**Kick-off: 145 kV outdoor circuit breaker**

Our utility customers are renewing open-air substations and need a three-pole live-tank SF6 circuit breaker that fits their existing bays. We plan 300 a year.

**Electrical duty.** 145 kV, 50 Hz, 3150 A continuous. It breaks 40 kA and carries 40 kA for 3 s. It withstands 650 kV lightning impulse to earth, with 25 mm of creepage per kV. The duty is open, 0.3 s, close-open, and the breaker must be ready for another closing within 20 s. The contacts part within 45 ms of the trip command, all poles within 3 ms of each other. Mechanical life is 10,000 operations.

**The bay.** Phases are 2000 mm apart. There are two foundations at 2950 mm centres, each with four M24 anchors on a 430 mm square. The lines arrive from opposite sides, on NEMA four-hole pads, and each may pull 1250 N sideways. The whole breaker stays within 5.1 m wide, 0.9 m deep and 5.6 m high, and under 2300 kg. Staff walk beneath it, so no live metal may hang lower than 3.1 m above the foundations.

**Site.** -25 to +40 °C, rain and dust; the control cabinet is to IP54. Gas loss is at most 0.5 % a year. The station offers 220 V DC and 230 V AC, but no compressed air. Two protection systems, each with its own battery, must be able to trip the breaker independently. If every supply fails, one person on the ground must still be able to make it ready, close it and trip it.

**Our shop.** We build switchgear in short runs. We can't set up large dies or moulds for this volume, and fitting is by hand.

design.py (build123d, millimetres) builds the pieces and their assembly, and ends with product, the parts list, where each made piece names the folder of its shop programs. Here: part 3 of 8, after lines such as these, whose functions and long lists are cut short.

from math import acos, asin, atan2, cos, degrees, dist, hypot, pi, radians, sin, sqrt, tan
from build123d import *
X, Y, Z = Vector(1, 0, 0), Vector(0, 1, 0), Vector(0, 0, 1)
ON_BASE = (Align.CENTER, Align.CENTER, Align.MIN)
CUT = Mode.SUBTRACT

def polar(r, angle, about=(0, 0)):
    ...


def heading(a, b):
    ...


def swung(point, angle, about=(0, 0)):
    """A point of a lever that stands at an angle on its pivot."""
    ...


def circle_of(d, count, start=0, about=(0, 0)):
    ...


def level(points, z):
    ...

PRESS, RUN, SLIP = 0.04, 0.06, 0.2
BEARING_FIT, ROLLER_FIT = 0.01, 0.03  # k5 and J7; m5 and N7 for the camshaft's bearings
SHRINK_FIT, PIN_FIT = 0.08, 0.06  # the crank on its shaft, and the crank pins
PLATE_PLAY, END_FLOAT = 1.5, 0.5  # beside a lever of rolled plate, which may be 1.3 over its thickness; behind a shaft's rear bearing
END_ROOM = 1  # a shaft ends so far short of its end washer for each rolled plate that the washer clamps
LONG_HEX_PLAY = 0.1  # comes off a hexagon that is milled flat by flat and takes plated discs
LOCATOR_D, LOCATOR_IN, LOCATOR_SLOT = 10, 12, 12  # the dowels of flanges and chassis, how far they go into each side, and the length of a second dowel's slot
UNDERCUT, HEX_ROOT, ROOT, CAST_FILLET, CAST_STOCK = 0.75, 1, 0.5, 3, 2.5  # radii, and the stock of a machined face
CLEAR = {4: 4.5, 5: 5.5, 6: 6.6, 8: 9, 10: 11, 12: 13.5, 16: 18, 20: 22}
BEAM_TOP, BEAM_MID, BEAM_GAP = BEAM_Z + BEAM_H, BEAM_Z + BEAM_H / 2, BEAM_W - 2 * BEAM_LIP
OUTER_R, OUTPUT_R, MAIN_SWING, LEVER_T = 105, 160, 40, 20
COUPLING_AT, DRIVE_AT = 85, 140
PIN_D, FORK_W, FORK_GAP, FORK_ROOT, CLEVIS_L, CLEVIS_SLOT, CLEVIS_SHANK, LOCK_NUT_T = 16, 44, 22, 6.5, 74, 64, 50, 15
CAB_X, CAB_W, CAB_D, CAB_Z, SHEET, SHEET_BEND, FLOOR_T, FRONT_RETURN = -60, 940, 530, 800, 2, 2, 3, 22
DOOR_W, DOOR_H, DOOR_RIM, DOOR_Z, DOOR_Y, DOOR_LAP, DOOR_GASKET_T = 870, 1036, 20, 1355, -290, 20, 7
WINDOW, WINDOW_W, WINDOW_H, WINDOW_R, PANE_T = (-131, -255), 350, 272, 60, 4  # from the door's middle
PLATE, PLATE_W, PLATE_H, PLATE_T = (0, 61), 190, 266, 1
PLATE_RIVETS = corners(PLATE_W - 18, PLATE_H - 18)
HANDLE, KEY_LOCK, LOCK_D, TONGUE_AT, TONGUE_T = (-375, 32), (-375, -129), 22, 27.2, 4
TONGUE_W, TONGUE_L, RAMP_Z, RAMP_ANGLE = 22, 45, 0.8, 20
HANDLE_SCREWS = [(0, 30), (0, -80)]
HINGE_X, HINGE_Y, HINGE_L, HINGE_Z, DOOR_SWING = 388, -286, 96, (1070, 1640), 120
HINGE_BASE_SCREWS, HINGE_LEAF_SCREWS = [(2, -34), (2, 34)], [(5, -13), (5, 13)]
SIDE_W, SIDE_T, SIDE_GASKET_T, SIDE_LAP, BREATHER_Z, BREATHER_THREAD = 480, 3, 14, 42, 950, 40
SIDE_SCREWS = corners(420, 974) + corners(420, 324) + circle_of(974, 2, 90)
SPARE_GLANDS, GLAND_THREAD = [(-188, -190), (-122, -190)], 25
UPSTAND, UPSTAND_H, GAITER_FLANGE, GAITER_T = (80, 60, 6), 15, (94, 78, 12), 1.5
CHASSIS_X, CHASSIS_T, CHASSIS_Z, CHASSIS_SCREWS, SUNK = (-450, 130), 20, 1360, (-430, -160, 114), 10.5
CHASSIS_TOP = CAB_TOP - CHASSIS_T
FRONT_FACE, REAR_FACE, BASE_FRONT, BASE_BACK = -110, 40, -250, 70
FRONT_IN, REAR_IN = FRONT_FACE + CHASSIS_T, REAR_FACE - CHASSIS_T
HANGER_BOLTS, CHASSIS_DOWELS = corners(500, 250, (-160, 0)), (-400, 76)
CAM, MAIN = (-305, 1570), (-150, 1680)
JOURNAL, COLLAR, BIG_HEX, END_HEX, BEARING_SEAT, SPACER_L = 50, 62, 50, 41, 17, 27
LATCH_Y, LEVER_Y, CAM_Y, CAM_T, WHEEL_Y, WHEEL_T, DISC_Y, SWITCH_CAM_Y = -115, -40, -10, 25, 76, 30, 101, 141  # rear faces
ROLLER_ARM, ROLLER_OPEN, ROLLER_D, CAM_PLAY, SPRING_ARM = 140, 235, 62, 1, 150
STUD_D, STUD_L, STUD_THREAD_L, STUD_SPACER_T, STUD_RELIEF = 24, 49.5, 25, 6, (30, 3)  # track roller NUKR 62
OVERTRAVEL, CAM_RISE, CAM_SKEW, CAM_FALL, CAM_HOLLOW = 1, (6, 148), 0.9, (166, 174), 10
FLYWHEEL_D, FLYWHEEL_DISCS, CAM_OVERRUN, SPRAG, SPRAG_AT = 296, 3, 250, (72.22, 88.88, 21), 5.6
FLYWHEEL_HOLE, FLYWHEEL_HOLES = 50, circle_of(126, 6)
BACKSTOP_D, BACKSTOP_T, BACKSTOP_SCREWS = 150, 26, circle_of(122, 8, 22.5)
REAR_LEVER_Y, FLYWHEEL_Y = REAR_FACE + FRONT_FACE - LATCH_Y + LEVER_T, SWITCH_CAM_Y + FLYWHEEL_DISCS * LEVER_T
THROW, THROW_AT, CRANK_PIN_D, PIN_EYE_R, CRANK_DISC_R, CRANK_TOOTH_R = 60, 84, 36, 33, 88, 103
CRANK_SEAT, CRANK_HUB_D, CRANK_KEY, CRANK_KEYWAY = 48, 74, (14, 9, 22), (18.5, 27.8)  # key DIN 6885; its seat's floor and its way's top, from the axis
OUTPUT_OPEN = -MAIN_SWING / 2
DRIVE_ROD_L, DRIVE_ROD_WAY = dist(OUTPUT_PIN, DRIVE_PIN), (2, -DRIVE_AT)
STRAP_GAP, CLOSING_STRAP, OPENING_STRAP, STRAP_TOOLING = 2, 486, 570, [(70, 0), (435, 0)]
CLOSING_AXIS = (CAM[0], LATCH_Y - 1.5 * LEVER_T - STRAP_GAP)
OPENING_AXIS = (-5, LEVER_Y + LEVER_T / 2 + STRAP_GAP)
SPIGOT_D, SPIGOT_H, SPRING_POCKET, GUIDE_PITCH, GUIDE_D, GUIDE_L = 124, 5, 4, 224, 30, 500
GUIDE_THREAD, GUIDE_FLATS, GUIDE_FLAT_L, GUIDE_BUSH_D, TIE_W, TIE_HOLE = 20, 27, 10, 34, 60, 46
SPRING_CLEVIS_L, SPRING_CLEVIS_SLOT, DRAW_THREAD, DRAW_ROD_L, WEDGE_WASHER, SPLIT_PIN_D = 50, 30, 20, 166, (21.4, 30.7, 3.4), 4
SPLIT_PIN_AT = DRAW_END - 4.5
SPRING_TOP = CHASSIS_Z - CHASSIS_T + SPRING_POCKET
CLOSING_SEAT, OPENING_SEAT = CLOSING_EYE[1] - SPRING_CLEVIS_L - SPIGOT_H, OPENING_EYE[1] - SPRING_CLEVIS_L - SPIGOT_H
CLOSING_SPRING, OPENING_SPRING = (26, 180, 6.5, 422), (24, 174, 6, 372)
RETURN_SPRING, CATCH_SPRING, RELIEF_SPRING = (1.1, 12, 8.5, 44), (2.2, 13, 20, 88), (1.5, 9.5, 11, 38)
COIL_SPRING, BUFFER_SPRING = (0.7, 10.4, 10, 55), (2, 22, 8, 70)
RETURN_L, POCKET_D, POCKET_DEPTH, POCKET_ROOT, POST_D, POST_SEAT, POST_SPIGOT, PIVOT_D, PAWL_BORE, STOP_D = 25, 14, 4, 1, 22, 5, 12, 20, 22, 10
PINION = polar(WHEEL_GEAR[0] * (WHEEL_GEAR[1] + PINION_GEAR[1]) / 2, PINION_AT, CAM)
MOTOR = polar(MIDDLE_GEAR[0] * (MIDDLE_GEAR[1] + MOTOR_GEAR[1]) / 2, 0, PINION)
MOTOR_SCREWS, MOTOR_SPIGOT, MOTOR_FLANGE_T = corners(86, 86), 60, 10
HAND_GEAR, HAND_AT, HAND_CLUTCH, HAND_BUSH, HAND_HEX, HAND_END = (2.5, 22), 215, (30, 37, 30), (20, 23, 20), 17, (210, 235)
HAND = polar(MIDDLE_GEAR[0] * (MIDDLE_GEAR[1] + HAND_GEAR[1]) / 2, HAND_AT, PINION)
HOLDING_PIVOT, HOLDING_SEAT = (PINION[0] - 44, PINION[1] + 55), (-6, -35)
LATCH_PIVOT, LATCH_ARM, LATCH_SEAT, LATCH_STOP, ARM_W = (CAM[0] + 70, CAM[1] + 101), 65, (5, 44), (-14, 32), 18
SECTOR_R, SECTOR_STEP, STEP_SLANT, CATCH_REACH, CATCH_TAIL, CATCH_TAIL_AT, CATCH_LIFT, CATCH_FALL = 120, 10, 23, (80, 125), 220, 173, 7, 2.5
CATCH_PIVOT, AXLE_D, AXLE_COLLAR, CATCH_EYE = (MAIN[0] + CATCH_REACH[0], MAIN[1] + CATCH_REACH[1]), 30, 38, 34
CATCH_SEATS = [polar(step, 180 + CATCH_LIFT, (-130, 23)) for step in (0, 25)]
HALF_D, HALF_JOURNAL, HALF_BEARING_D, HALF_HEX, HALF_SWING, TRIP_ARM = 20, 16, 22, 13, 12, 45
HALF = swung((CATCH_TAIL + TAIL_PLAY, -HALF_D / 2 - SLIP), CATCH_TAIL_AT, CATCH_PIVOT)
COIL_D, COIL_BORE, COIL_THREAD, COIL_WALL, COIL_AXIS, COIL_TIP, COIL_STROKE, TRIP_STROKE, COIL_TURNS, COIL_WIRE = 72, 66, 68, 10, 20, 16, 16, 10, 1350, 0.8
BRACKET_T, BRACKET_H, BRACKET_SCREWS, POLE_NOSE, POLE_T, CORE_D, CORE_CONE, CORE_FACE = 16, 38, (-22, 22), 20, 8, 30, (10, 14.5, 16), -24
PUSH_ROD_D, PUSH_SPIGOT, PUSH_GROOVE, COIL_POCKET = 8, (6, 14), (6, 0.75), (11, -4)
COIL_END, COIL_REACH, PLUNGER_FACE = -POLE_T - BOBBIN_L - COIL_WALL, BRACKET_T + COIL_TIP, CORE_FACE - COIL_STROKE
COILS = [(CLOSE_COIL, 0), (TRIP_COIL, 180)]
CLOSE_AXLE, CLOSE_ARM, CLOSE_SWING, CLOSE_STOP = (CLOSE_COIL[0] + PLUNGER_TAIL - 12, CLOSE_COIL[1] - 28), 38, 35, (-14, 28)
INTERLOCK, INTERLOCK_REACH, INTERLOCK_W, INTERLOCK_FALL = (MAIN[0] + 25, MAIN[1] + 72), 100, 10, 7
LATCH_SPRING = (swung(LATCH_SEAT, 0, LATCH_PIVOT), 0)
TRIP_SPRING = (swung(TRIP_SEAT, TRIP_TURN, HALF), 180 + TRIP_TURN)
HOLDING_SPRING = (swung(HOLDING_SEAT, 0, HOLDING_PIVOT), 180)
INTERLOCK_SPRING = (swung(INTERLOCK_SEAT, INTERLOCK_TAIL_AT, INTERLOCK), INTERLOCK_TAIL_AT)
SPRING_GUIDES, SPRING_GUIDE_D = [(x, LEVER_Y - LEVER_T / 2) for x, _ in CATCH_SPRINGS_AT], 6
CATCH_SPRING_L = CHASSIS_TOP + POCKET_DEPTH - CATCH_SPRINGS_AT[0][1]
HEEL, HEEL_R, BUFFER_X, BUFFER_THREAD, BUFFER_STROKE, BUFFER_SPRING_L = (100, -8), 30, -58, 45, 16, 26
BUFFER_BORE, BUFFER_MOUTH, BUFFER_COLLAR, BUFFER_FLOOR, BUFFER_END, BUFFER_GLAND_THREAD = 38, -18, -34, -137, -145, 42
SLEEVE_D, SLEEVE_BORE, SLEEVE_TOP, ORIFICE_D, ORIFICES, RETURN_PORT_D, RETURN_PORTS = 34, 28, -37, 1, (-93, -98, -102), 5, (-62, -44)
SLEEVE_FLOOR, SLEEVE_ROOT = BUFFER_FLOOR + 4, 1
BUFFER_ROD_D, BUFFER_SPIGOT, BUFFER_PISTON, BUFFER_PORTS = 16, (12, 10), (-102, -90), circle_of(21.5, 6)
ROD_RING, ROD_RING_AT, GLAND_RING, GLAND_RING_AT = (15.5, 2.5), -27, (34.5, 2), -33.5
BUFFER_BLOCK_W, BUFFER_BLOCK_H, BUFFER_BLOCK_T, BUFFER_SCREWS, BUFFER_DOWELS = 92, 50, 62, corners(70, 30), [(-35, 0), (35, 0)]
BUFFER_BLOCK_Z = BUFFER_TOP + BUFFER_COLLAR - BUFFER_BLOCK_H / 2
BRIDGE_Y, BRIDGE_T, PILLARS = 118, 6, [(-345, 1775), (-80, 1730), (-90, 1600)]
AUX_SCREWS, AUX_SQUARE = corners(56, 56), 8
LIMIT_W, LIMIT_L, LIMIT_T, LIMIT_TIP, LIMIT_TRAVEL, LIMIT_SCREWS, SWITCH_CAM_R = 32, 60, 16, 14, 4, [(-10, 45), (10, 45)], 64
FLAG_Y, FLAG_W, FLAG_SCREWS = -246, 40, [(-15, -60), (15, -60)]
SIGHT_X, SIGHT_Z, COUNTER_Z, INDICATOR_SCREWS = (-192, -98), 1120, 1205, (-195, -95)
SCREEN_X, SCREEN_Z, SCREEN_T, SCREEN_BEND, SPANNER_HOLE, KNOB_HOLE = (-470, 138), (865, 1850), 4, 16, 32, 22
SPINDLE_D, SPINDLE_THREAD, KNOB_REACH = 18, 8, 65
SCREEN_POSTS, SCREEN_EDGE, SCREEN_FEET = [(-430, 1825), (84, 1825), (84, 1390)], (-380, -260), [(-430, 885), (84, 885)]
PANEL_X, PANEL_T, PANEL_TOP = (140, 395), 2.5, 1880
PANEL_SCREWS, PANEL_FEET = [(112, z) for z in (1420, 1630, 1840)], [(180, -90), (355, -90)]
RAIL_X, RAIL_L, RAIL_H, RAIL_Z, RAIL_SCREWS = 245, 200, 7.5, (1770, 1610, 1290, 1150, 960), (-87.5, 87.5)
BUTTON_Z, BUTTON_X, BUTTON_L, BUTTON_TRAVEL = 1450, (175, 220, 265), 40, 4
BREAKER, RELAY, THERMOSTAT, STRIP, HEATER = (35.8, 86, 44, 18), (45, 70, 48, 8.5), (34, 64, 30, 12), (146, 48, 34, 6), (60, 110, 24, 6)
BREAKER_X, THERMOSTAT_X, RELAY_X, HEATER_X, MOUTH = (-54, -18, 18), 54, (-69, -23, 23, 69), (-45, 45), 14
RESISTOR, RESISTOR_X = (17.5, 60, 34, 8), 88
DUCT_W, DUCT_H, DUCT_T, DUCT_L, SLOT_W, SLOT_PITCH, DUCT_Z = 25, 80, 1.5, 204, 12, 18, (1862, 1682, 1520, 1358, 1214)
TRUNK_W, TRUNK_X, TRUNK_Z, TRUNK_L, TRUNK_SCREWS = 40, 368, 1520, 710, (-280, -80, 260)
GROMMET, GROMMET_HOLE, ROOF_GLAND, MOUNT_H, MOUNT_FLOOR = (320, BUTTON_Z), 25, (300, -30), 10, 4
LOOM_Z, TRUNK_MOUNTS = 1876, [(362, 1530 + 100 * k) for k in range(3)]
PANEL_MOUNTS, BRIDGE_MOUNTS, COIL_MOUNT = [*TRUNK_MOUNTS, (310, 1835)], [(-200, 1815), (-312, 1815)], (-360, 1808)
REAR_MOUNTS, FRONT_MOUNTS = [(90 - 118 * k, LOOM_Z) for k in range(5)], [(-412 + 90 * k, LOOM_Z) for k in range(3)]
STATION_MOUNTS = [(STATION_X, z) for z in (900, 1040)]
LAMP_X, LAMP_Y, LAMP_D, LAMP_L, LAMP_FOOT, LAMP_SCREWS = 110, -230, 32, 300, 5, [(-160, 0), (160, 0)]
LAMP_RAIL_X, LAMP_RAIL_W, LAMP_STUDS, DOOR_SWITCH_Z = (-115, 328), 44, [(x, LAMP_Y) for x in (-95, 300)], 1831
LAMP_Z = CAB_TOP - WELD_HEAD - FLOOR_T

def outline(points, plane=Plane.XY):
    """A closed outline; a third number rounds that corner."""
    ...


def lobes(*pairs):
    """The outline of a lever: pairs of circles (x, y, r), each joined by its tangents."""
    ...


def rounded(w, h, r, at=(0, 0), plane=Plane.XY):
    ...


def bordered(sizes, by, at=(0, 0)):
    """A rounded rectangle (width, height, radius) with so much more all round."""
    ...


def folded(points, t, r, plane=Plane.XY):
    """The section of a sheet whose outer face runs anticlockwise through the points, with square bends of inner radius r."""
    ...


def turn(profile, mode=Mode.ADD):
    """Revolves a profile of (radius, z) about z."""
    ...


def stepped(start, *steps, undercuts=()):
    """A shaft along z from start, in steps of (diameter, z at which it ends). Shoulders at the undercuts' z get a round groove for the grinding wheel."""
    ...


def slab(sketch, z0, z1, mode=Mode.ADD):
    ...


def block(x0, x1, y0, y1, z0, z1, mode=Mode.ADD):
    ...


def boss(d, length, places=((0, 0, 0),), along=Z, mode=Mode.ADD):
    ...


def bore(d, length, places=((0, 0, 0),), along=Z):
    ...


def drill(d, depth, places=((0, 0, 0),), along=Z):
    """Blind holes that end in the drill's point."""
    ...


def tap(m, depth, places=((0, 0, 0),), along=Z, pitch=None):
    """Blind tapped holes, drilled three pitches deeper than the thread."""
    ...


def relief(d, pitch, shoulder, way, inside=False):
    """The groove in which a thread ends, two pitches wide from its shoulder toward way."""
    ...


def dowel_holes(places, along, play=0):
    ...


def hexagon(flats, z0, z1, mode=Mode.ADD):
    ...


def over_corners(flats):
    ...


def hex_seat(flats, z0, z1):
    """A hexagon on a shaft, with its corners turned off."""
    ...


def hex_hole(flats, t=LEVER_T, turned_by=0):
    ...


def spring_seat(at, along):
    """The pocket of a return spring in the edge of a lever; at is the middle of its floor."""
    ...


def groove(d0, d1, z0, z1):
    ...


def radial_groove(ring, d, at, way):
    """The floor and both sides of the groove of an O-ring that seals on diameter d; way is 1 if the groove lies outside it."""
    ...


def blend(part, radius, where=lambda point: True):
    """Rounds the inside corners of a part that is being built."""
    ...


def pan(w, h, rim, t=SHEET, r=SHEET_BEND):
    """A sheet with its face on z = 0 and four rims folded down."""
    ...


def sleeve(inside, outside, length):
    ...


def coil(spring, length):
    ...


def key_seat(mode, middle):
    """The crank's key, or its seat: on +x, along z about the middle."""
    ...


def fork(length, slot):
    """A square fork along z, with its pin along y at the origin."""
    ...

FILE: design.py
def window(inset, at=(0, 0)):
    return rounded(WINDOW_W - 2 * inset, WINDOW_H - 2 * inset, WINDOW_R - inset, at)


def make_door():
    with BuildPart() as part:
        pan(DOOR_W, DOOR_H, DOOR_RIM)
        slab(window(8, WINDOW), -SHEET, 0, CUT)
        bore(LOCK_D + 0.5, SHEET, [HANDLE, KEY_LOCK], -Z)
        bore(CLEAR[5], SHEET, [swung(p, 0, HANDLE) for p in HANDLE_SCREWS], -Z)
        bore(3.1, SHEET, [swung(p, 0, PLATE) for p in PLATE_RIVETS], -Z)
        bore(CLEAR[5], SHEET, [(DOOR_W / 2, z - DOOR_Z + v, DOOR_Y - HINGE_Y - u) for z in HINGE_Z for u, v in HINGE_LEAF_SCREWS], -X)
    return part.part


def make_door_gasket():
    with BuildPart() as part:
        slab(rounded(DOOR_W + 6, DOOR_H + 16, 4, (0, 5)), 0, DOOR_GASKET_T)
        slab(rounded(DOOR_W - 34, DOOR_H - 34, 10), 0, DOOR_GASKET_T, CUT)
    return part.part


def make_window_seal():
    with BuildPart() as part:
        slab(window(0), 0, 3)
        slab(window(8), -PANE_T - 1, 0)
        slab(window(12), -PANE_T - 1, 0, CUT)
        slab(window(20), 0, 3, CUT)
    return part.part


def make_window_pane():
    with BuildPart() as part:
        slab(window(12), 0, PANE_T)
    return part.part


def make_rating_plate():
    with BuildPart() as part:
        slab(rounded(PLATE_W, PLATE_H, 4), 0, PLATE_T)
        bore(3.1, PLATE_T, PLATE_RIVETS)
    return part.part


HINGE_BACK, HINGE_SIDE = -CAB_D / 2 - HINGE_Y, CAB_X + DOOR_W / 2 - HINGE_X


def make_hinge_base():
    half = HINGE_L / 2
    with BuildPart() as part:
        block(-8, 14, 10, HINGE_BACK, -half, half)
        for z in (-half, half / 2):
            slab(lobes(((0, 0, 9), (2, 11, 9))), z, z + half / 2)
        boss(8, HINGE_L, [(0, 0, -half)])
        bore(5, 10, [(u, HINGE_BACK, v) for u, v in HINGE_BASE_SCREWS], -Y)
    return part.part


def make_hinge_leaf():
    """Its heel meets the base when the door is open."""
    half = HINGE_L / 4 - 0.1
    heel = [swung(p, -DOOR_SWING) for p in ((0, 0), (11, 0), (11, 10), (8, 10))]
    with BuildPart() as part:
        boss(18, 2 * half, [(0, 0, -half)])
        block(HINGE_SIDE, 0, 0, 9.5, -half, half)
        slab(outline(heel), -half, half)
        bore(8.1, 2 * half, [(0, 0, -half)])
        bore(5, 8, [(HINGE_SIDE, u, v) for u, v in HINGE_LEAF_SCREWS], X)
    return part.part


def lock_spindle(top):
    boss(12, top + TONGUE_AT, [(0, 0, -TONGUE_AT)])
    block(-4, 4, -4, 4, -TONGUE_AT - TONGUE_T + SLIP, -TONGUE_AT)
    bore(5, 12, [(0, 0, -TONGUE_AT - TONGUE_T)])


def make_handle_case():
    with BuildPart() as part:
        slab(lobes(((0, 14, 32), (0, -82, 32))), 0, 10)
        fillet(part.edges().group_by(Axis.Z)[-1], 5)
        boss(LOCK_D, TONGUE_AT - SLIP, along=-Z)
        bore(12.1, 10 + TONGUE_AT, [(0, 0, 10)], -Z)
        bore(5, 8, HANDLE_SCREWS)
    return part.part


def make_handle_lever():
    with BuildPart() as part:
        slab(lobes(((0, 0, 15), (0, -82, 12))), 12, 22)
        fillet(part.edges().group_by(Axis.Z)[-1], 4)
        boss(26, 2, [(0, 0, 10)])
        lock_spindle(10)
    return part.part


def make_lock_case():
    with BuildPart() as part:
        turn([(0, SLIP - TONGUE_AT), (LOCK_D / 2, SLIP - TONGUE_AT), (LOCK_D / 2, 0), (15, 0), (13, 5), (0, 5)])
        bore(12.1, 5 + TONGUE_AT, [(0, 0, 5)], -Z)
    return part.part


def make_lock_barrel():
    with BuildPart() as part:
        lock_spindle(5)
        boss(18, 2, [(0, 0, 5)])
        block(-1, 1, -4.5, 4.5, -8, 7, CUT)
    return part.part


def make_lock_tongue():
    """Its ramps draw the door onto the gasket."""
    half, run = TONGUE_W / 2, (TONGUE_T - RAMP_Z) / tan(radians(RAMP_ANGLE))
    with BuildPart() as part:
        slab(rounded(TONGUE_L + TONGUE_W, TONGUE_W, 4, (-TONGUE_L / 2, 0)), 0, TONGUE_T)
        for angle, edge in ((90, half), (180, TONGUE_L + half), (270, half)):
            ramp = outline([(edge, RAMP_Z), (edge, TONGUE_T), (edge - run, TONGUE_T)], Plane.XZ)
            extrude(Rot(0, 0, angle) * ramp, TONGUE_L + TONGUE_W, both=True, mode=CUT)
        block(-4.1, 4.1, -4.1, 4.1, 0, TONGUE_T, CUT)
    return part.part


def make_side_cover():
    with BuildPart() as part:
        slab(rounded(SIDE_W, DOOR_H, 8), 0, SIDE_T)
        bore(BREATHER_THREAD + 0.4, SIDE_T, [(0, BREATHER_Z - DOOR_Z)])
        bore(CLEAR[6], SIDE_T, SIDE_SCREWS)
    return part.part


def make_side_gasket():
    with BuildPart() as part:
        slab(rounded(SIDE_W, DOOR_H, 8), 0, SIDE_GASKET_T)
        slab(rounded(SIDE_W - 40, DOOR_H - 40, 8), 0, SIDE_GASKET_T, CUT)
    return part.part


def make_breather():
    with BuildPart() as part:
        turn([(16, -14), (BREATHER_THREAD / 2, -14), (BREATHER_THREAD / 2, 0), (27, 0), (27, 6), (36, 6), (36, 15, 6), (0, 15), (0, 6), (16, 6)])
        bore(4, 30, [(x, 0, 3) for x in (-8, 0, 8)], -Y)
    return part.part


def make_cable_gland():
    with BuildPart() as part:
        turn([(0, -10), (GLAND_THREAD / 2, -10), (GLAND_THREAD / 2, 34, 4), (0, 34)])
        hexagon(30, 0, 6)
        hexagon(30, 12, 28)
        bore(13, 44, [(0, 0, -10)])
    return part.part


def make_gland_plug():
    with BuildPart() as part:
        turn([(0, 12), (6.5 + PRESS / 2, 12), (6.5 + PRESS / 2, 34), (8.5, 34), (8.5, 37, 2), (0, 37)])
    return part.part


# Controls

DUCT_SCREWS = [(RAIL_X + x, z) for z in DUCT_Z for x in RAIL_SCREWS] + [(TRUNK_X, TRUNK_Z + z) for z in TRUNK_SCREWS]


def make_control_panel():
    """Origin on the floor, in the plane of the chassis' front face."""
    (x0, x1), floor = PANEL_X, CAB_Z + FLOOR_T
    with BuildPart() as part:
        section = folded([(-PANEL_T, PANEL_TOP - floor), (-PANEL_T, 0), (36, 0)], PANEL_T, PANEL_T, Plane.YZ.offset(x0))
        extrude(section, x1 - x0, dir=X)
        block(95, x0, -PANEL_T, 0, CHASSIS_Z + 30 - floor, PANEL_TOP - floor)
        bore(CLEAR[8], PANEL_T, [(x, 0, z - floor) for x, z in PANEL_SCREWS], -Y)
        bore(4, PANEL_T, [(RAIL_X + x, 0, z - floor) for z in RAIL_Z for x in RAIL_SCREWS], -Y)
        bore(4, PANEL_T, [(x, 0, z - floor) for x, z in DUCT_SCREWS], -Y)
        bore(GROMMET_HOLE, PANEL_T, [(GROMMET[0], 0, GROMMET[1] - floor)], -Y)
        bore(5, PANEL_T, [(x, 0, z - floor) for x, z in PANEL_MOUNTS + STATION_MOUNTS], -Y)
        bore(22.5, PANEL_T, [(x, 0, BUTTON_Z - floor) for x in BUTTON_X], -Y)  # 22 mm hole
        bore(CLEAR[8], PANEL_T, [(x, y - FRONT_FACE) for x, y in PANEL_FEET])
    return part.part


def make_din_rail():
    """DIN rail 35 x 7.5."""
    side = [(12.5, 1), (12.5, RAIL_H), (17.5, RAIL_H), (17.5, RAIL_H - 1), (13.5, RAIL_H - 1), (13.5, 0)]
    with BuildPart() as part:
        extrude(outline(side + [(-u, v) for u, v in side[::-1]], Plane.YZ), RAIL_L / 2, both=True)
        with BuildSketch(), GridLocations(25, 0, RAIL_L // 25, 1):
            SlotOverall(15, 5.3)
        extrude(amount=1, mode=CUT)
    return part.part


def rail_device(sizes, depth, nose, terminals=0):
    """A case with a DIN foot, whose floor is z = 0, and a row of screw terminals along its top and its bottom."""
    width, height, shoulder, pitch = sizes
    side = [(17.65, 0), (17.65, -1.2), (15.5, -1.2), (15.5, -4), (height / 2, -4), (height / 2, shoulder), (nose / 2, shoulder), (nose / 2, depth)]
    extrude(outline(side + [(-u, v) for u, v in side[::-1]], Plane.YZ), width / 2, both=True)
    row = [(k - (terminals - 1) / 2) * pitch for k in range(terminals)]
    for end in (-1, 1) if terminals else ():
        bore(4.5, 4, [(x, end * (height / 2 - 8), shoulder) for x in row], -Z)
        bore(4.5, 10, [(x, end * height / 2, shoulder - MOUTH) for x in row], -end * Y)


def make_miniature_breaker():
    with BuildPart() as part:
        rail_device(BREAKER, 64, 45, 2)
        block(-15, 15, 2, 10, 64, 74)
    return part.part


def make_relay():
    """Each pole lies between a terminal of the upper row and the one below it."""
    with BuildPart() as part:
        rail_device(RELAY, 66, 36, 5)
    return part.part


def make_resistor():
    with BuildPart() as part:
        rail_device(RESISTOR, 56, 30, 2)
    return part.part


def make_thermostat():
    with BuildPart() as part:
        rail_device(THERMOSTAT, 38, 34, 2)
        boss(18, 4, [(0, 0, 38)])
    return part.part


def make_terminal_strip():
    with BuildPart() as part:
        rail_device(STRIP, 40, 14, 24)
    return part.part


def make_heater():
    with BuildPart() as part:
        rail_device(HEATER, 56, 90)
        with Locations((0, 0, 26)), GridLocations(9, 0, 6, 1):
            Box(5, 90, 30, align=ON_BASE, mode=CUT)
    return part.part


def slotted_duct(width, length, screws):
    block(-length / 2, length / 2, -width / 2, width / 2, 0, DUCT_H)
    block(-length / 2, length / 2, DUCT_T - width / 2, width / 2 - DUCT_T, DUCT_T, DUCT_H, CUT)
    with Locations((0, 0, 8)), GridLocations(SLOT_PITCH, 0, length // SLOT_PITCH, 1):
        Box(SLOT_W, width, DUCT_H, align=ON_BASE, mode=CUT)
    bore(CLEAR[4], DUCT_T, [(x, 0) for x in screws])


def make_duct():
    with BuildPart() as part:
        slotted_duct(DUCT_W, DUCT_L, RAIL_SCREWS)
    return part.part


def make_trunk():
    """Its fingers are broken out where the ducts meet it, and where the loom leaves."""
    with BuildPart() as part:
        slotted_duct(TRUNK_W, TRUNK_L, TRUNK_SCREWS)
        for z in (*DUCT_Z, GROMMET[1]):
            block(z - TRUNK_Z - SLOT_PITCH, z - TRUNK_Z + SLOT_PITCH, 0, TRUNK_W / 2, 8, DUCT_H, CUT)
        bore(6.5, DUCT_T, [(z - TRUNK_Z, TRUNK_X - x) for x, z in TRUNK_MOUNTS])  # over the tips of the tie mounts' screws
    return part.part


def make_duct_lid(width, length):
    with BuildPart() as part:
        block(-length / 2, length / 2, -width / 2 - 0.8, width / 2 + 0.8, DUCT_H - 4, DUCT_H + DUCT_T)
        block(-length / 2, length / 2, -width / 2, width / 2, 0, DUCT_H, CUT)
    return part.part


def make_grommet():
    r = GROMMET_HOLE / 2
    with BuildPart() as part:
        turn([(r - 4, 3, 2), (r - 4, -PANEL_T - 3, 2), (r + 4, -PANEL_T - 3, 2), (r + 4, -PANEL_T), (r, -PANEL_T), (r, 0), (r + 4, 0), (r + 4, 3, 2)])
    return part.part


def make_tie_mount():
    """The loom lies along x."""
    with BuildPart() as part:
        slab(rounded(18, 16, 2), 0, MOUNT_H)
        block(-3, 3, -8, 8, MOUNT_H - 3, MOUNT_H - 1.5, CUT)
        bore(CLEAR[5], MOUNT_FLOOR)
        bore(10.5, MOUNT_H, [(0, 0, MOUNT_FLOOR)])
    return part.part


def make_switch_case():
    """22 mm device."""
    with BuildPart() as part:
        stepped(-BUTTON_L, (21, -12), (22, 0), (30, 8))
        bore(23.4, 2 + BUTTON_TRAVEL, [(0, 0, 8)], -Z)
        bore(12.1, 24, [(0, 0, 8)], -Z)
    return part.part


def make_button_cap():
    with BuildPart() as part:
        turn([(0, -10), (6, -10), (6, 6), (11.5, 6), (11.5, 12, 1.5), (0, 12)])
    return part.part


def make_selector_knob():
    with BuildPart() as part:
        stepped(-14, (12, 6 - BUTTON_TRAVEL), (23, 10))
        slab(rounded(8, 28, 3), 9, 24)
    return part.part


def make_lamp_rail():
    """Hangs under the roof; its leg carries the door switch."""
    (x0, x1), switch = LAMP_RAIL_X, (DOOR_Y + SHEET + LIMIT_TIP - LAMP_Y, DOOR_SWITCH_Z - LAMP_Z - FLOOR_T)
    with BuildPart() as part:
        extrude(folded([(x1, switch[1] - 20), (x1, 0), (x0, 0)], FLOOR_T, 4, Plane.XZ), LAMP_RAIL_W / 2, both=True)
        bore(CLEAR[8], FLOOR_T, [(x, 0) for x, _ in LAMP_STUDS], -Z)
        bore(5, FLOOR_T, [(LAMP_X + x, y) for x, y in LAMP_SCREWS], -Z)
        bore(4, FLOOR_T, [(x1, switch[0] + v, switch[1] + u) for u, v in LIMIT_SCREWS], -X)
    return part.part


def make_cabinet_lamp():
    """A tube between two caps, on a foot that lies on z = 0."""
    half, cap, axis = LAMP_L / 2, 30, LAMP_D / 2 + 2
    with BuildPart() as part:
        slab(rounded(LAMP_L + 40, 22, 6), 0, LAMP_FOOT)
        boss(LAMP_D - 2, LAMP_L, [(-half, 0, axis)], X)
        boss(LAMP_D, cap, [(-half, 0, axis), (half - cap, 0, axis)], X)
        bore(CLEAR[5], LAMP_FOOT, LAMP_SCREWS)
    return part.part


def make_counter():
    with BuildPart() as part:
        block(-22.5, 22.5, -11, 11, -40, 0)
        slab(rounded(52, 30, 2), 0, 4)
        block(-18, 18, -5, 5, 3, 4, CUT)
    return part.part


# Mechanism. Plates and levers lie with their rear face on z = 0; shafts count z forward from the poles' plane.


def post_of(spring):
    return polar(RETURN_L + POST_SEAT, spring[1], spring[0])


def on_plate(points, z=0):
    """Places of the mechanism on a side plate, whose origin is the camshaft's axis."""
    return [(x - CAM[0], v - CAM[1], z) for x, v in points]


def coil_seat(at, way):
    slab(rounded(2 - COIL_END, COIL_D - 5, 5, on_plate([polar(COIL_END / 2, way, at)])[0][:2]), 0, CHASSIS_T, CUT)
    bore(6, CHASSIS_T, on_plate([swung((BRACKET_T / 2, v), way, at) for v in BRACKET_SCREWS]))


def side_plate(inner, outward, play=0):
    """What both side plates have; inner is the z of the face that takes the bearings, and play lies behind them."""
    (x0, x1), z0, z1 = [x - CAM[0] for x in CHASSIS_X], CHASSIS_Z - CAM[1], CHASSIS_TOP - CAM[1]
    block(x0, x1, z0, z1, 0, CHASSIS_T)
    bore(90 - ROLLER_FIT, BEARING_SEAT + play, on_plate([CAM], inner), outward)  # seats of bearings NJ 210
    bore(90 - BEARING_FIT, BEARING_SEAT + play, on_plate([MAIN], inner), outward)
    bore(82, CHASSIS_T, on_plate([CAM, MAIN]))
    bore(62 - BEARING_FIT, 16 + play, on_plate([PINION], inner), outward)  # seat of bearing NJ 206
    bore(54, CHASSIS_T, on_plate([PINION]))
    bore(AXLE_D, CHASSIS_T, on_plate([CATCH_PIVOT]))
    bore(HALF_BEARING_D, CHASSIS_T, on_plate([HALF]))  # seat of needle bearing HK 1620
    bore(HAND_BUSH[1], CHASSIS_T, on_plate([HAND]))
    bore(POST_SPIGOT, CHASSIS_T, on_plate([post_of(TRIP_SPRING)]))
    coil_seat(*COILS[1])
    slab(rounded(110, 230, 30, (20 - CAM[0], 1720 - CAM[1])), 0, CHASSIS_T, CUT)
    for v, way in ((z0, Y), (z1, -Y)):
        tap(10, 24, [(x - CAM[0], v, CHASSIS_T / 2) for x in CHASSIS_SCREWS], way)
        dowel_holes([(x - CAM[0], v, CHASSIS_T / 2) for x in CHASSIS_DOWELS], way)

LEVER_STOPS = [swung(LATCH_STOP, 0, LATCH_PIVOT), swung(CLOSE_STOP, 0, CLOSE_AXLE)]
FRONT_DOWELS = [*LEVER_STOPS, *[swung(p, 0, (BUFFER_X, BUFFER_BLOCK_Z)) for p in BUFFER_DOWELS]]


def stud_way():
    """The recess in the front plate in which the end of the cam roller's stud swings."""
    with BuildSketch() as sketch:
        with BuildLine(mode=Mode.PRIVATE) as way:
            CenterArc(on_plate([MAIN])[0], ROLLER_ARM, ROLLER_OPEN, MAIN_SWING + OVERTRAVEL)
        SlotArc(way.edges()[0], STUD_RELIEF[0])
    return sketch.sketch


def make_front_plate():
    with BuildPart() as part:
        side_plate(0, Z)
        slab(stud_way(), 0, STUD_RELIEF[1], CUT)
        bore(PIVOT_D, CHASSIS_T, on_plate([LATCH_PIVOT, HOLDING_PIVOT, INTERLOCK]))
        bore(HALF_JOURNAL + 2, CHASSIS_T, on_plate([CLOSE_AXLE]))
        bore(POST_SPIGOT, CHASSIS_T, on_plate([post_of(s) for s in (LATCH_SPRING, HOLDING_SPRING, INTERLOCK_SPRING)]))
        bore(STOP_D, CHASSIS_T, on_plate(FRONT_DOWELS))
        coil_seat(*COILS[0])
        bore(10, CHASSIS_T, on_plate([swung(p, 0, (BUFFER_X, BUFFER_BLOCK_Z)) for p in BUFFER_SCREWS]))
        bore(8, CHASSIS_T, on_plate(PANEL_SCREWS + SCREEN_POSTS))
        bore(5, CHASSIS_T, on_plate([*FRONT_MOUNTS, COIL_MOUNT]))
    return part.part


def make_rear_plate():
    with BuildPart() as part:
        side_plate(CHASSIS_T, -Z, END_FLOAT)
        bore(10, CHASSIS_T, BACKSTOP_SCREWS)
        bore(MOTOR_SPIGOT, CHASSIS_T, on_plate([MOTOR]))
        bore(8, CHASSIS_T, on_plate([swung(p, 0, MOTOR) for p in MOTOR_SCREWS]))
        bore(10, CHASSIS_T, on_plate(PILLARS))
        bore(5, CHASSIS_T, on_plate(REAR_MOUNTS))
    return part.part


PLATE_SCREWS, PLATE_DOWELS = [[(x, y) for y in (FRONT_FACE + CHASSIS_T / 2, REAR_FACE - CHASSIS_T / 2) for x in row] for row in (CHASSIS_SCREWS, CHASSIS_DOWELS)]
GUIDE_RODS = [(x + side * GUIDE_PITCH / 2, y) for x, y in (CLOSING_AXIS, OPENING_AXIS) for side in (-1, 1)]


def dowel_slots():
    with BuildSketch() as sketch:
        with Locations(PLATE_DOWELS[1::2]):
            SlotOverall(LOCATOR_SLOT, LOCATOR_D + SLIP / 2)
    return sketch.sketch


def dowel_seats():
    """A reamed hole places each side plate, and a slot in line with it sets its direction."""
    bore(LOCATOR_D + SLIP / 4, CHASSIS_T, PLATE_DOWELS[::2])
    slab(dowel_slots(), 0, CHASSIS_T, CUT)


def make_top_plate():
    (x0, x1), y = CHASSIS_X, BEAM_GAP / 2
    with BuildPart() as part:
        slab(rounded(x1 - x0, 2 * y, 10, ((x0 + x1) / 2, 0)), 0, CHASSIS_T)
        slab(bordered(GAITER_FLANGE, 1, DRIVE_ROD_WAY), 0, CHASSIS_T, CUT)
        slab(rounded(400, 180, 40, ((x0 + x1) / 2, y)), 0, CHASSIS_T, CUT)
        bore(16, CHASSIS_T, HANGER_BOLTS)
        bore(CLEAR[10], CHASSIS_T, PLATE_SCREWS)
        dowel_seats()
        bore(18, 10.5, level(PLATE_SCREWS, CHASSIS_T), -Z)
        bore(POCKET_D, POCKET_DEPTH, SPRING_GUIDES)
        bore(SPRING_GUIDE_D, CHASSIS_T, SPRING_GUIDES)
    return part.part


def make_base_plate():
    x0, x1 = CHASSIS_X
    with BuildPart() as part:
        slab(outline([(x0, BASE_FRONT, 10), (-70, BASE_FRONT, 10), (-70, -125, 15), (x1, -125, 10), (x1, BASE_BACK, 10), (x0, BASE_BACK, 10)]), 0, CHASSIS_T)
        for axis, spring, slot in ((CLOSING_AXIS, CLOSING_SPRING, 130), (OPENING_AXIS, OPENING_SPRING, 64)):
            bore(spring[1] + 3, SPRING_POCKET, [axis])
            slab(rounded(slot, 30, 8, axis), 0, CHASSIS_T, CUT)
        bore(GUIDE_THREAD, CHASSIS_T, GUIDE_RODS)
        bore(CLEAR[10], CHASSIS_T, PLATE_SCREWS)
        dowel_seats()
        bore(18, 10.5, PLATE_SCREWS)
        tap(6, 12, [(x, BASE_FRONT, CHASSIS_T / 2) for x in INDICATOR_SCREWS + SCREEN_EDGE], Y)
    return part.part


FRONT_BEARING, REAR_BEARING = FRONT_IN - BEARING_SEAT + 20, REAR_IN + BEARING_SEAT  # rear faces
CRANK_HUB_L = FRONT_BEARING - 20 - LATCH_Y  # the crank's hub reaches the bearing's inner ring
KEY_AT = (LEVER_T - CRANK_HUB_L) / 2 - LATCH_Y


def make_camshaft():
    back, nose = (FLYWHEEL_DISCS + 1) * END_ROOM - FLYWHEEL_Y, LEVER_T - LATCH_Y - SLIP
    with BuildPart() as part:
        stepped(LEVER_T - DISC_Y, (JOURNAL + ROLLER_FIT, SLIP - CAM_Y - SPACER_L))
        stepped(CAM_T - CAM_Y, (COLLAR, -FRONT_BEARING), (JOURNAL + ROLLER_FIT, -LATCH_Y - CRANK_HUB_L - SLIP), (CRANK_SEAT + SHRINK_FIT, nose))
        hex_seat(END_HEX - LONG_HEX_PLAY, back, LEVER_T - DISC_Y)
        hex_seat(BIG_HEX, SLIP - CAM_Y - SPACER_L, CAM_T - CAM_Y)
        key_seat(CUT, KEY_AT)
        tap(12, 24, [(0, 0, back)])
    return part.part


def make_main_shaft():
    nose = DRIVE_AT + LEVER_T / 2 - END_ROOM
    with BuildPart() as part:
        stepped(-BRIDGE_Y, (12, BRIDGE_T + 2 - BRIDGE_Y), (28, -REAR_BEARING), (JOURNAL + BEARING_FIT, 20 - REAR_BEARING), (COLLAR, -LEVER_Y))
        stepped(LEVER_T - LEVER_Y - SLIP, (JOURNAL + BEARING_FIT, -LATCH_Y))
        block(-AUX_SQUARE / 2, AUX_SQUARE / 2, -AUX_SQUARE / 2, AUX_SQUARE / 2, -BRIDGE_Y - 14, -BRIDGE_Y)
        hex_seat(BIG_HEX, -LEVER_Y, LEVER_T - LEVER_Y - SLIP)
        hex_seat(END_HEX, -LATCH_Y, nose)
        tap(12, 24, [(0, 0, nose)], -Z)
    return part.part


def make_shaft_spacer():
    return sleeve(JOURNAL + SLIP, COLLAR, SPACER_L)


def make_backstop_hub():
    """The sprags' inner race, between the cam and the rear bearing."""
    with BuildPart() as part:
        stepped(0, (SPRAG[1] - 6, SPRAG_AT), (SPRAG[0], SPACER_L - 1), (COLLAR, SPACER_L), undercuts=[SPRAG_AT])
        hex_hole(BIG_HEX, SPACER_L)
    return part.part


def make_backstop_ring():
    """The sprags' outer race; the rear bearing centres it."""
    with BuildPart() as part:
        add(sleeve(SPRAG[1], BACKSTOP_D, BACKSTOP_T))
        bore(90 + RUN, 20 - BEARING_SEAT + END_FLOAT)
        bore(CLEAR[10], BACKSTOP_T, BACKSTOP_SCREWS)
        bore(18, SUNK, level(BACKSTOP_SCREWS, BACKSTOP_T), -Z)
    return part.part


def make_flywheel_disc():
    with BuildPart() as part:
        boss(FLYWHEEL_D, LEVER_T)
        bore(FLYWHEEL_HOLE, LEVER_T, FLYWHEEL_HOLES)
        hex_hole(END_HEX)
    return part.part


def make_flywheel_spacer():
    return sleeve(over_corners(END_HEX) + 0.5, COLLAR, SWITCH_CAM_Y - LEVER_T - DISC_Y)


def cam_lift(turned):
    """The main shaft's angle when the camshaft has turned so far from its latch."""
    def done(start, end, skew=1):
        return (1 - cos(pi * min(max((turned - start) / (end - start), 0), 1) ** skew)) / 2

    return (MAIN_SWING + OVERTRAVEL) * done(*CAM_RISE, CAM_SKEW) - OVERTRAVEL * done(*CAM_FALL)


def cam_point(turned):
    """The point of the cam that then bears on the roller; while the breaker is open, the roller stands clear."""
    def roller(angle):
        x, z = polar(ROLLER_ARM, ROLLER_OPEN + cam_lift(angle), MAIN)
        return swung((x - CAM[0], z - CAM[1]), angle)

    play = RUN / 2 + CAM_PLAY * (1 - cam_lift(turned) / (MAIN_SWING + OVERTRAVEL))
    return polar(ROLLER_D / 2 + play, heading(roller(turned - 0.01), roller(turned + 0.01)) + 90, roller(turned))


def make_closing_cam():
    """Its back is cut away under the tip, so that the roller's way is free long before the crank's overrun ends."""
    flank, fall = [[cam_point(start + (end - start) * k / count) for k in range(count + 1)] for (start, end), count in ((CAM_RISE, 24), (CAM_FALL, 8))]
    base = hypot(*flank[0])
    heel = polar(base, heading((0, 0), fall[-1]) - CAM_HOLLOW)
    with BuildPart() as part:
        with BuildSketch() as shape:
            with BuildLine():
                Spline(flank)
                ThreePointArc(flank[-1], cam_point((CAM_RISE[1] + CAM_FALL[0]) / 2), fall[0])
                Spline(fall)
                Line(fall[-1], heel)
                ThreePointArc(heel, (0, -base), flank[0])
            make_face()
            fillet(shape.vertices().sort_by_distance((*heel, 0))[0], 10)
            fillet(shape.vertices().sort_by_distance((*fall[-1], 0))[0], 3)
        extrude(amount=CAM_T)
        hex_hole(BIG_HEX, CAM_T)
    return part.part


def make_crank_disc():
    """Shrunk onto the camshaft, where it holds 2300 N m; the key sets its angle. Its tooth rests on the closing latch."""
    hub = CRANK_HUB_D / 2
    with BuildPart() as part:
        boss(2 * CRANK_DISC_R, LEVER_T)
        slab(outline([(0, 0), (0, CRANK_TOOTH_R), polar(CRANK_TOOTH_R, 98), polar(CRANK_DISC_R, 128)]), 0, LEVER_T)
        blend(part, 6.5)
        turn([(0, -CRANK_HUB_L), (COLLAR / 2, -CRANK_HUB_L), (COLLAR / 2, 1 - CRANK_HUB_L), (hub, 1 - CRANK_HUB_L), (hub, 0, 1.5), (hub + 5, 0), (hub + 5, 1), (0, 1)])
        bore(CRANK_SEAT, CRANK_HUB_L + LEVER_T, [(0, 0, -CRANK_HUB_L)])
        slab(rounded(CRANK_KEYWAY[1], CRANK_KEY[0], ROOT, (CRANK_KEYWAY[1] / 2, 0)), -CRANK_HUB_L, LEVER_T, CUT)
        bore(CRANK_PIN_D, LEVER_T, [polar(THROW, THROW_AT)])
    return part.part


CRANK_PIN_L = 2 * LEVER_T + STRAP_GAP + PLATE_PLAY


def make_crank_pin():
    with BuildPart() as part:
        stepped(-3, (CRANK_PIN_D + 6, 0), (CRANK_PIN_D + PIN_FIT, LEVER_T), (CRANK_PIN_D - RUN, CRANK_PIN_L), undercuts=[0])
        tap(12, 24, [(0, 0, CRANK_PIN_L)], -Z)
    return part.part


def make_strap_bush():
    with BuildPart() as part:
        stepped(0, (CRANK_PIN_D + 12, STRAP_GAP), (CRANK_PIN_D + 4 + PRESS, STRAP_GAP + LEVER_T))
        bore(CRANK_PIN_D, STRAP_GAP + LEVER_T)
    return part.part


def strap(length):
    with BuildPart() as part:
        slab(lobes(((0, 0, PIN_EYE_R), (70, 0, 20)), ((70, 0, 20), (length, 0, 20))), 0, LEVER_T)
        bore(CRANK_PIN_D + 4, LEVER_T)
        bore(PIN_D + 2, LEVER_T, [(length, 0)])
        bore(CLEAR[8], LEVER_T, STRAP_TOOLING)
    return part.part


def make_closing_strap():
    return strap(CLOSING_STRAP)


def make_opening_strap():
    return strap(OPENING_STRAP)


def make_spring_clevis():
    with BuildPart() as part:
        fork(SPRING_CLEVIS_L, SPRING_CLEVIS_SLOT)
        boss(DRAW_THREAD, DRAW_ROD_L, [(0, 0, SPRING_CLEVIS_L)])
        bore(SPLIT_PIN_D, DRAW_THREAD, [(0, -DRAW_THREAD / 2, SPLIT_PIN_AT)], Y)
    return part.part


def make_spring_plate():
    ears = [(side * GUIDE_PITCH / 2, 0) for side in (-1, 1)]
    with BuildPart() as part:
        slab(lobes(*[((0, 0, 92), (*ear, 25)) for ear in ears]), -CHASSIS_T, 0)
        boss(SPIGOT_D, SPIGOT_H)
        bore(CLEAR[DRAW_THREAD], CHASSIS_T + SPIGOT_H, [(0, 0, -CHASSIS_T)])
        bore(GUIDE_BUSH_D, CHASSIS_T, ears, -Z)
        tap(5, 10, level(FLAG_SCREWS, -CHASSIS_T))
    return part.part


def make_guide_rod():
    with BuildPart() as part:
        stepped(-GUIDE_L, (GUIDE_D - RUN, 0), (GUIDE_THREAD, CHASSIS_T - 1))
        relief(GUIDE_THREAD, 1.5, 0, 1)
        with Locations((0, 0, -GUIDE_L)), GridLocations(0, GUIDE_FLATS + GUIDE_D, 1, 2):
            Box(GUIDE_D, GUIDE_D, GUIDE_FLAT_L, align=ON_BASE, mode=CUT)
        tap(16, 28, [(0, 0, -GUIDE_L)])
    return part.part


def make_guide_tie():
    """Joins the guide rods' lower ends into one frame, against the crank's side thrust; the springs' rods pass through it."""
    rods = [(*p, TIE_W / 2) for p in GUIDE_RODS]
    eyes = [(*axis, (TIE_W + TIE_HOLE) / 2) for axis in (CLOSING_AXIS, OPENING_AXIS)]
    with BuildPart() as part:
        slab(lobes(*[(eyes[k // 2], rod) for k, rod in enumerate(rods)], rods[1:3]), 0, CHASSIS_T)
        blend(part, 10)
        bore(CLEAR[16], CHASSIS_T, GUIDE_RODS)
        bore(TIE_HOLE, CHASSIS_T, [CLOSING_AXIS, OPENING_AXIS])
    return part.part


def make_closing_spring():
    return coil(CLOSING_SPRING, SPRING_TOP - CLOSING_SEAT)


def make_opening_spring():
    return coil(OPENING_SPRING, SPRING_TOP - OPENING_SEAT)


def make_return_spring():
    return coil(RETURN_SPRING, RETURN_L)


def make_catch_spring():
    return coil(CATCH_SPRING, CATCH_SPRING_L)


def make_coil_spring():
    return coil(COIL_SPRING, COIL_POCKET[1] - PLUNGER_FACE)


def make_buffer_spring():
    return coil(BUFFER_SPRING, BUFFER_SPRING_L)


def step_face(radius):
    """A point of the slanted face on which the trip catch holds the closed main lever, from the main shaft."""
    return (SECTOR_R - SECTOR_STEP / 2 - radius) * tan(radians(STEP_SLANT)), radius


LEVER_ROOT, *LEVER_STEP = [swung(step_face(r), -MAIN_SWING) for r in (SECTOR_R - SECTOR_STEP - 2, SECTOR_R - SECTOR_STEP, SECTOR_R)]
CATCH_ROOT, *CATCH_NOSE = [(x - CATCH_REACH[0], z - CATCH_REACH[1]) for x, z in map(step_face, (SECTOR_R + 8, SECTOR_R + 5, SECTOR_R - SECTOR_STEP + 0.6))]


def make_main_lever():
    roller, pin, crest = polar(ROLLER_ARM, ROLLER_OPEN), polar(SPRING_ARM, OUTPUT_OPEN), LEVER_STEP[1]
    with BuildPart() as part:
        with BuildSketch():
            with BuildLine():
                Polyline(polar(SECTOR_R, 100), (-40, 10), (40, -10), polar(SECTOR_R - SECTOR_STEP - 4, 36), LEVER_ROOT, crest)
                ThreePointArc(crest, polar(SECTOR_R, 75), polar(SECTOR_R, 100))
            make_face()
        extrude(amount=LEVER_T)
        slab(lobes(((0, 0, 48), (*roller, 26)), ((0, 0, 48), (*pin, PIN_EYE_R))), 0, LEVER_T)
        blend(part, 10, lambda p: hypot(p.X, p.Y) < SECTOR_R - 2 * SECTOR_STEP)
        blend(part, 2)
        hex_hole(BIG_HEX)
        bore(STUD_D, LEVER_T, [roller])
        bore(CRANK_PIN_D, LEVER_T, [pin])
    return part.part


def make_roller_stud():
    with BuildPart() as part:
        stepped(-30.6, (44, -29), (38, -0.8), (44, 0), (STUD_D, STUD_L))
    return part.part


def make_stud_spacer():
    """Covers what the lever leaves of the stud's plain shank."""
    return sleeve(STUD_D + 0.5, 42, STUD_SPACER_T)


def make_output_lever():
    with BuildPart() as part:
        slab(lobes(((0, 0, 42), (OUTPUT_R, 0, 20)), ((0, 0, 42), (*HEEL, HEEL_R))), 0, LEVER_T)
        blend(part, 10)
        hex_hole(END_HEX, turned_by=-OUTPUT_OPEN)
        bore(PIN_D + 2, LEVER_T, [(OUTPUT_R, 0)])
    return part.part


def make_buffer_block():
    """The buffer stands along z."""
    x, back, z = BUFFER_BLOCK_W / 2, DRIVE_AT + FRONT_FACE, BUFFER_BLOCK_H / 2
    with BuildPart() as part:
        block(-x, x, back - BUFFER_BLOCK_T, back, -z, z)
        bore(BUFFER_THREAD + SLIP, BUFFER_BLOCK_H, [(0, 0, -z)])
        drill(STOP_D + SLIP / 4, 26, [(u, back, v) for u, v in BUFFER_DOWELS], -Y)
        bore(CLEAR[10], BUFFER_BLOCK_T, [(u, back, v) for u, v in BUFFER_SCREWS], -Y)
    return part.part


def make_buffer_nut():
    with BuildPart() as part:
        add(sleeve(BUFFER_THREAD, 57, 10))
        with PolarLocations(28.5, 4, 45):
            Box(5, 6, 10, align=ON_BASE, mode=CUT)
    return part.part


def make_buffer_case():
    with BuildPart() as part:
        stepped(BUFFER_END, (BUFFER_THREAD, BUFFER_COLLAR), (54, BUFFER_MOUTH))
        bore(BUFFER_BORE, BUFFER_MOUTH - BUFFER_FLOOR, [(0, 0, BUFFER_FLOOR)])
        bore(BUFFER_GLAND_THREAD, 12, [(0, 0, BUFFER_MOUTH)], -Z)
        relief(BUFFER_GLAND_THREAD, 1.5, BUFFER_MOUTH - 12, 1, inside=True)
    return part.part


def make_buffer_sleeve():
    """Closed at its foot. The piston covers its orifices one after another; the oil goes round its outside and comes back above the piston."""
    with BuildPart() as part:
        stepped(BUFFER_FLOOR, (BUFFER_BORE - SLIP, SLEEVE_FLOOR + 5), (SLEEVE_D, SLEEVE_TOP))
        chamfer(part.edges().filter_by(GeomType.CIRCLE).sort_by(Axis.Z)[0], 1)
        turn([(0, SLEEVE_FLOOR), (SLEEVE_BORE / 2, SLEEVE_FLOOR, SLEEVE_ROOT), (SLEEVE_BORE / 2, SLEEVE_TOP), (0, SLEEVE_TOP)], CUT)
        bore(ORIFICE_D, SLEEVE_D, [(0, -SLEEVE_D / 2, z) for z in ORIFICES], Y)
        bore(RETURN_PORT_D, SLEEVE_D, [(0, -SLEEVE_D / 2, z) for z in RETURN_PORTS], Y)
    return part.part


def make_buffer_plunger():
    (under, over), (spigot, length) = BUFFER_PISTON, BUFFER_SPIGOT
    with BuildPart() as part:
        stepped(under - 3, (10, under), (SLEEVE_BORE - RUN, over), (BUFFER_ROD_D - RUN, BUFFER_MOUTH), (spigot + PRESS, BUFFER_MOUTH + length))
        chamfer(part.edges().filter_by(GeomType.CIRCLE).sort_by(Axis.Z)[-1], 1)
        bore(4, over - under, level(BUFFER_PORTS, under))
        tap(6, 12, [(0, 0, under - 3)])
    return part.part


def make_buffer_valve():
    """Shuts the piston's ports as it goes in, and drops to let it come out quickly."""
    return sleeve(10.4, SLEEVE_BORE - 1.6, 1.5)


def make_buffer_gland():
    """Its nose stops the piston under the oil's level; the room round the nose is the reservoir."""
    nose = BUFFER_PISTON[1] + BUFFER_STROKE
    with BuildPart() as part:
        stepped(nose, (BUFFER_ROD_D + 4, SLEEVE_TOP - 3), (SLEEVE_BORE - RUN, SLEEVE_TOP), (BUFFER_BORE - RUN, BUFFER_MOUTH - 9), (BUFFER_GLAND_THREAD, BUFFER_MOUTH))
        bore(BUFFER_ROD_D, BUFFER_MOUTH - nose, [(0, 0, nose)])
        groove(BUFFER_ROD_D, *radial_groove(ROD_RING, BUFFER_ROD_D, ROD_RING_AT, 1))
        groove(BUFFER_BORE, *radial_groove(GLAND_RING, BUFFER_BORE, GLAND_RING_AT, -1))
        drill(4, 5, level(circle_of(30, 2, 90), BUFFER_MOUTH), -Z)  # for a pin spanner
    return part.part


def make_buffer_head():
    with BuildPart() as part:
        turn([(0, BUFFER_MOUTH), (17.5, BUFFER_MOUTH), (17.5, 0, 2), (0, 0)])
        bore(BUFFER_SPIGOT[0], BUFFER_SPIGOT[1] + 1, [(0, 0, BUFFER_MOUTH)])
    return part.part


def make_trip_catch():
    low = CATCH_NOSE[1]
    tip, heel = polar(CATCH_TAIL, CATCH_TAIL_AT), polar(CATCH_TAIL, CATCH_TAIL_AT + CATCH_LIFT + 0.5)
    with BuildPart() as part:
        with BuildSketch():
            with BuildLine():
                Polyline(heel, CATCH_ROOT, low, (low[0] + 12, low[1] + 1.5), (0, -16), (0, 20), (-60, tip[1]), tip)
                RadiusArc(tip, heel, -CATCH_TAIL)
            make_face()
            Circle(22)
        extrude(amount=LEVER_T)
        blend(part, 3)
        bore(CATCH_EYE, LEVER_T)
        for seat in CATCH_SEATS:
            spring_seat(seat, Vector(*polar(1, 90 + CATCH_LIFT)))
    return part.part


def make_catch_axle():
    collar = LEVER_T - LEVER_Y + PLATE_PLAY
    with BuildPart() as part:
        stepped(2 - REAR_FACE, (AXLE_D - RUN, collar), (AXLE_COLLAR, -FRONT_IN), (AXLE_D + PRESS, -FRONT_FACE - 2), undercuts=[collar, -FRONT_IN])
    return part.part


def make_catch_sleeve():
    return sleeve(AXLE_D + 0.5, AXLE_COLLAR, REAR_IN - LEVER_Y - SLIP)


def make_half_shaft():
    """Each end has a trip lever with a coil of its own."""
    tail, rear, front, nose = SLIP - REAR_LEVER_Y, SLIP - REAR_IN, -FRONT_IN - SLIP, LEVER_T - LATCH_Y - SLIP
    with BuildPart() as part:
        stepped(LEVER_T - REAR_LEVER_Y, (HALF_JOURNAL - RUN, rear), (HALF_D, front), (HALF_JOURNAL - RUN, -LATCH_Y), undercuts=[rear, front])
        extrude(rounded(2 * HALF_D, LEVER_T + 6, 2, (HALF_D, LEVER_T / 2 - LEVER_Y), Plane.XZ), HALF_D, both=True, mode=CUT)
        hex_seat(HALF_HEX, tail, LEVER_T - REAR_LEVER_Y)
        hex_seat(HALF_HEX, -LATCH_Y, nose)
        tap(6, 16, [(0, 0, tail)])
        tap(SPINDLE_THREAD, 16, [(0, 0, nose)], -Z)
    return part.part


SPINDLE_L = LATCH_Y - LEVER_T - BASE_FRONT + SCREEN_T / 2
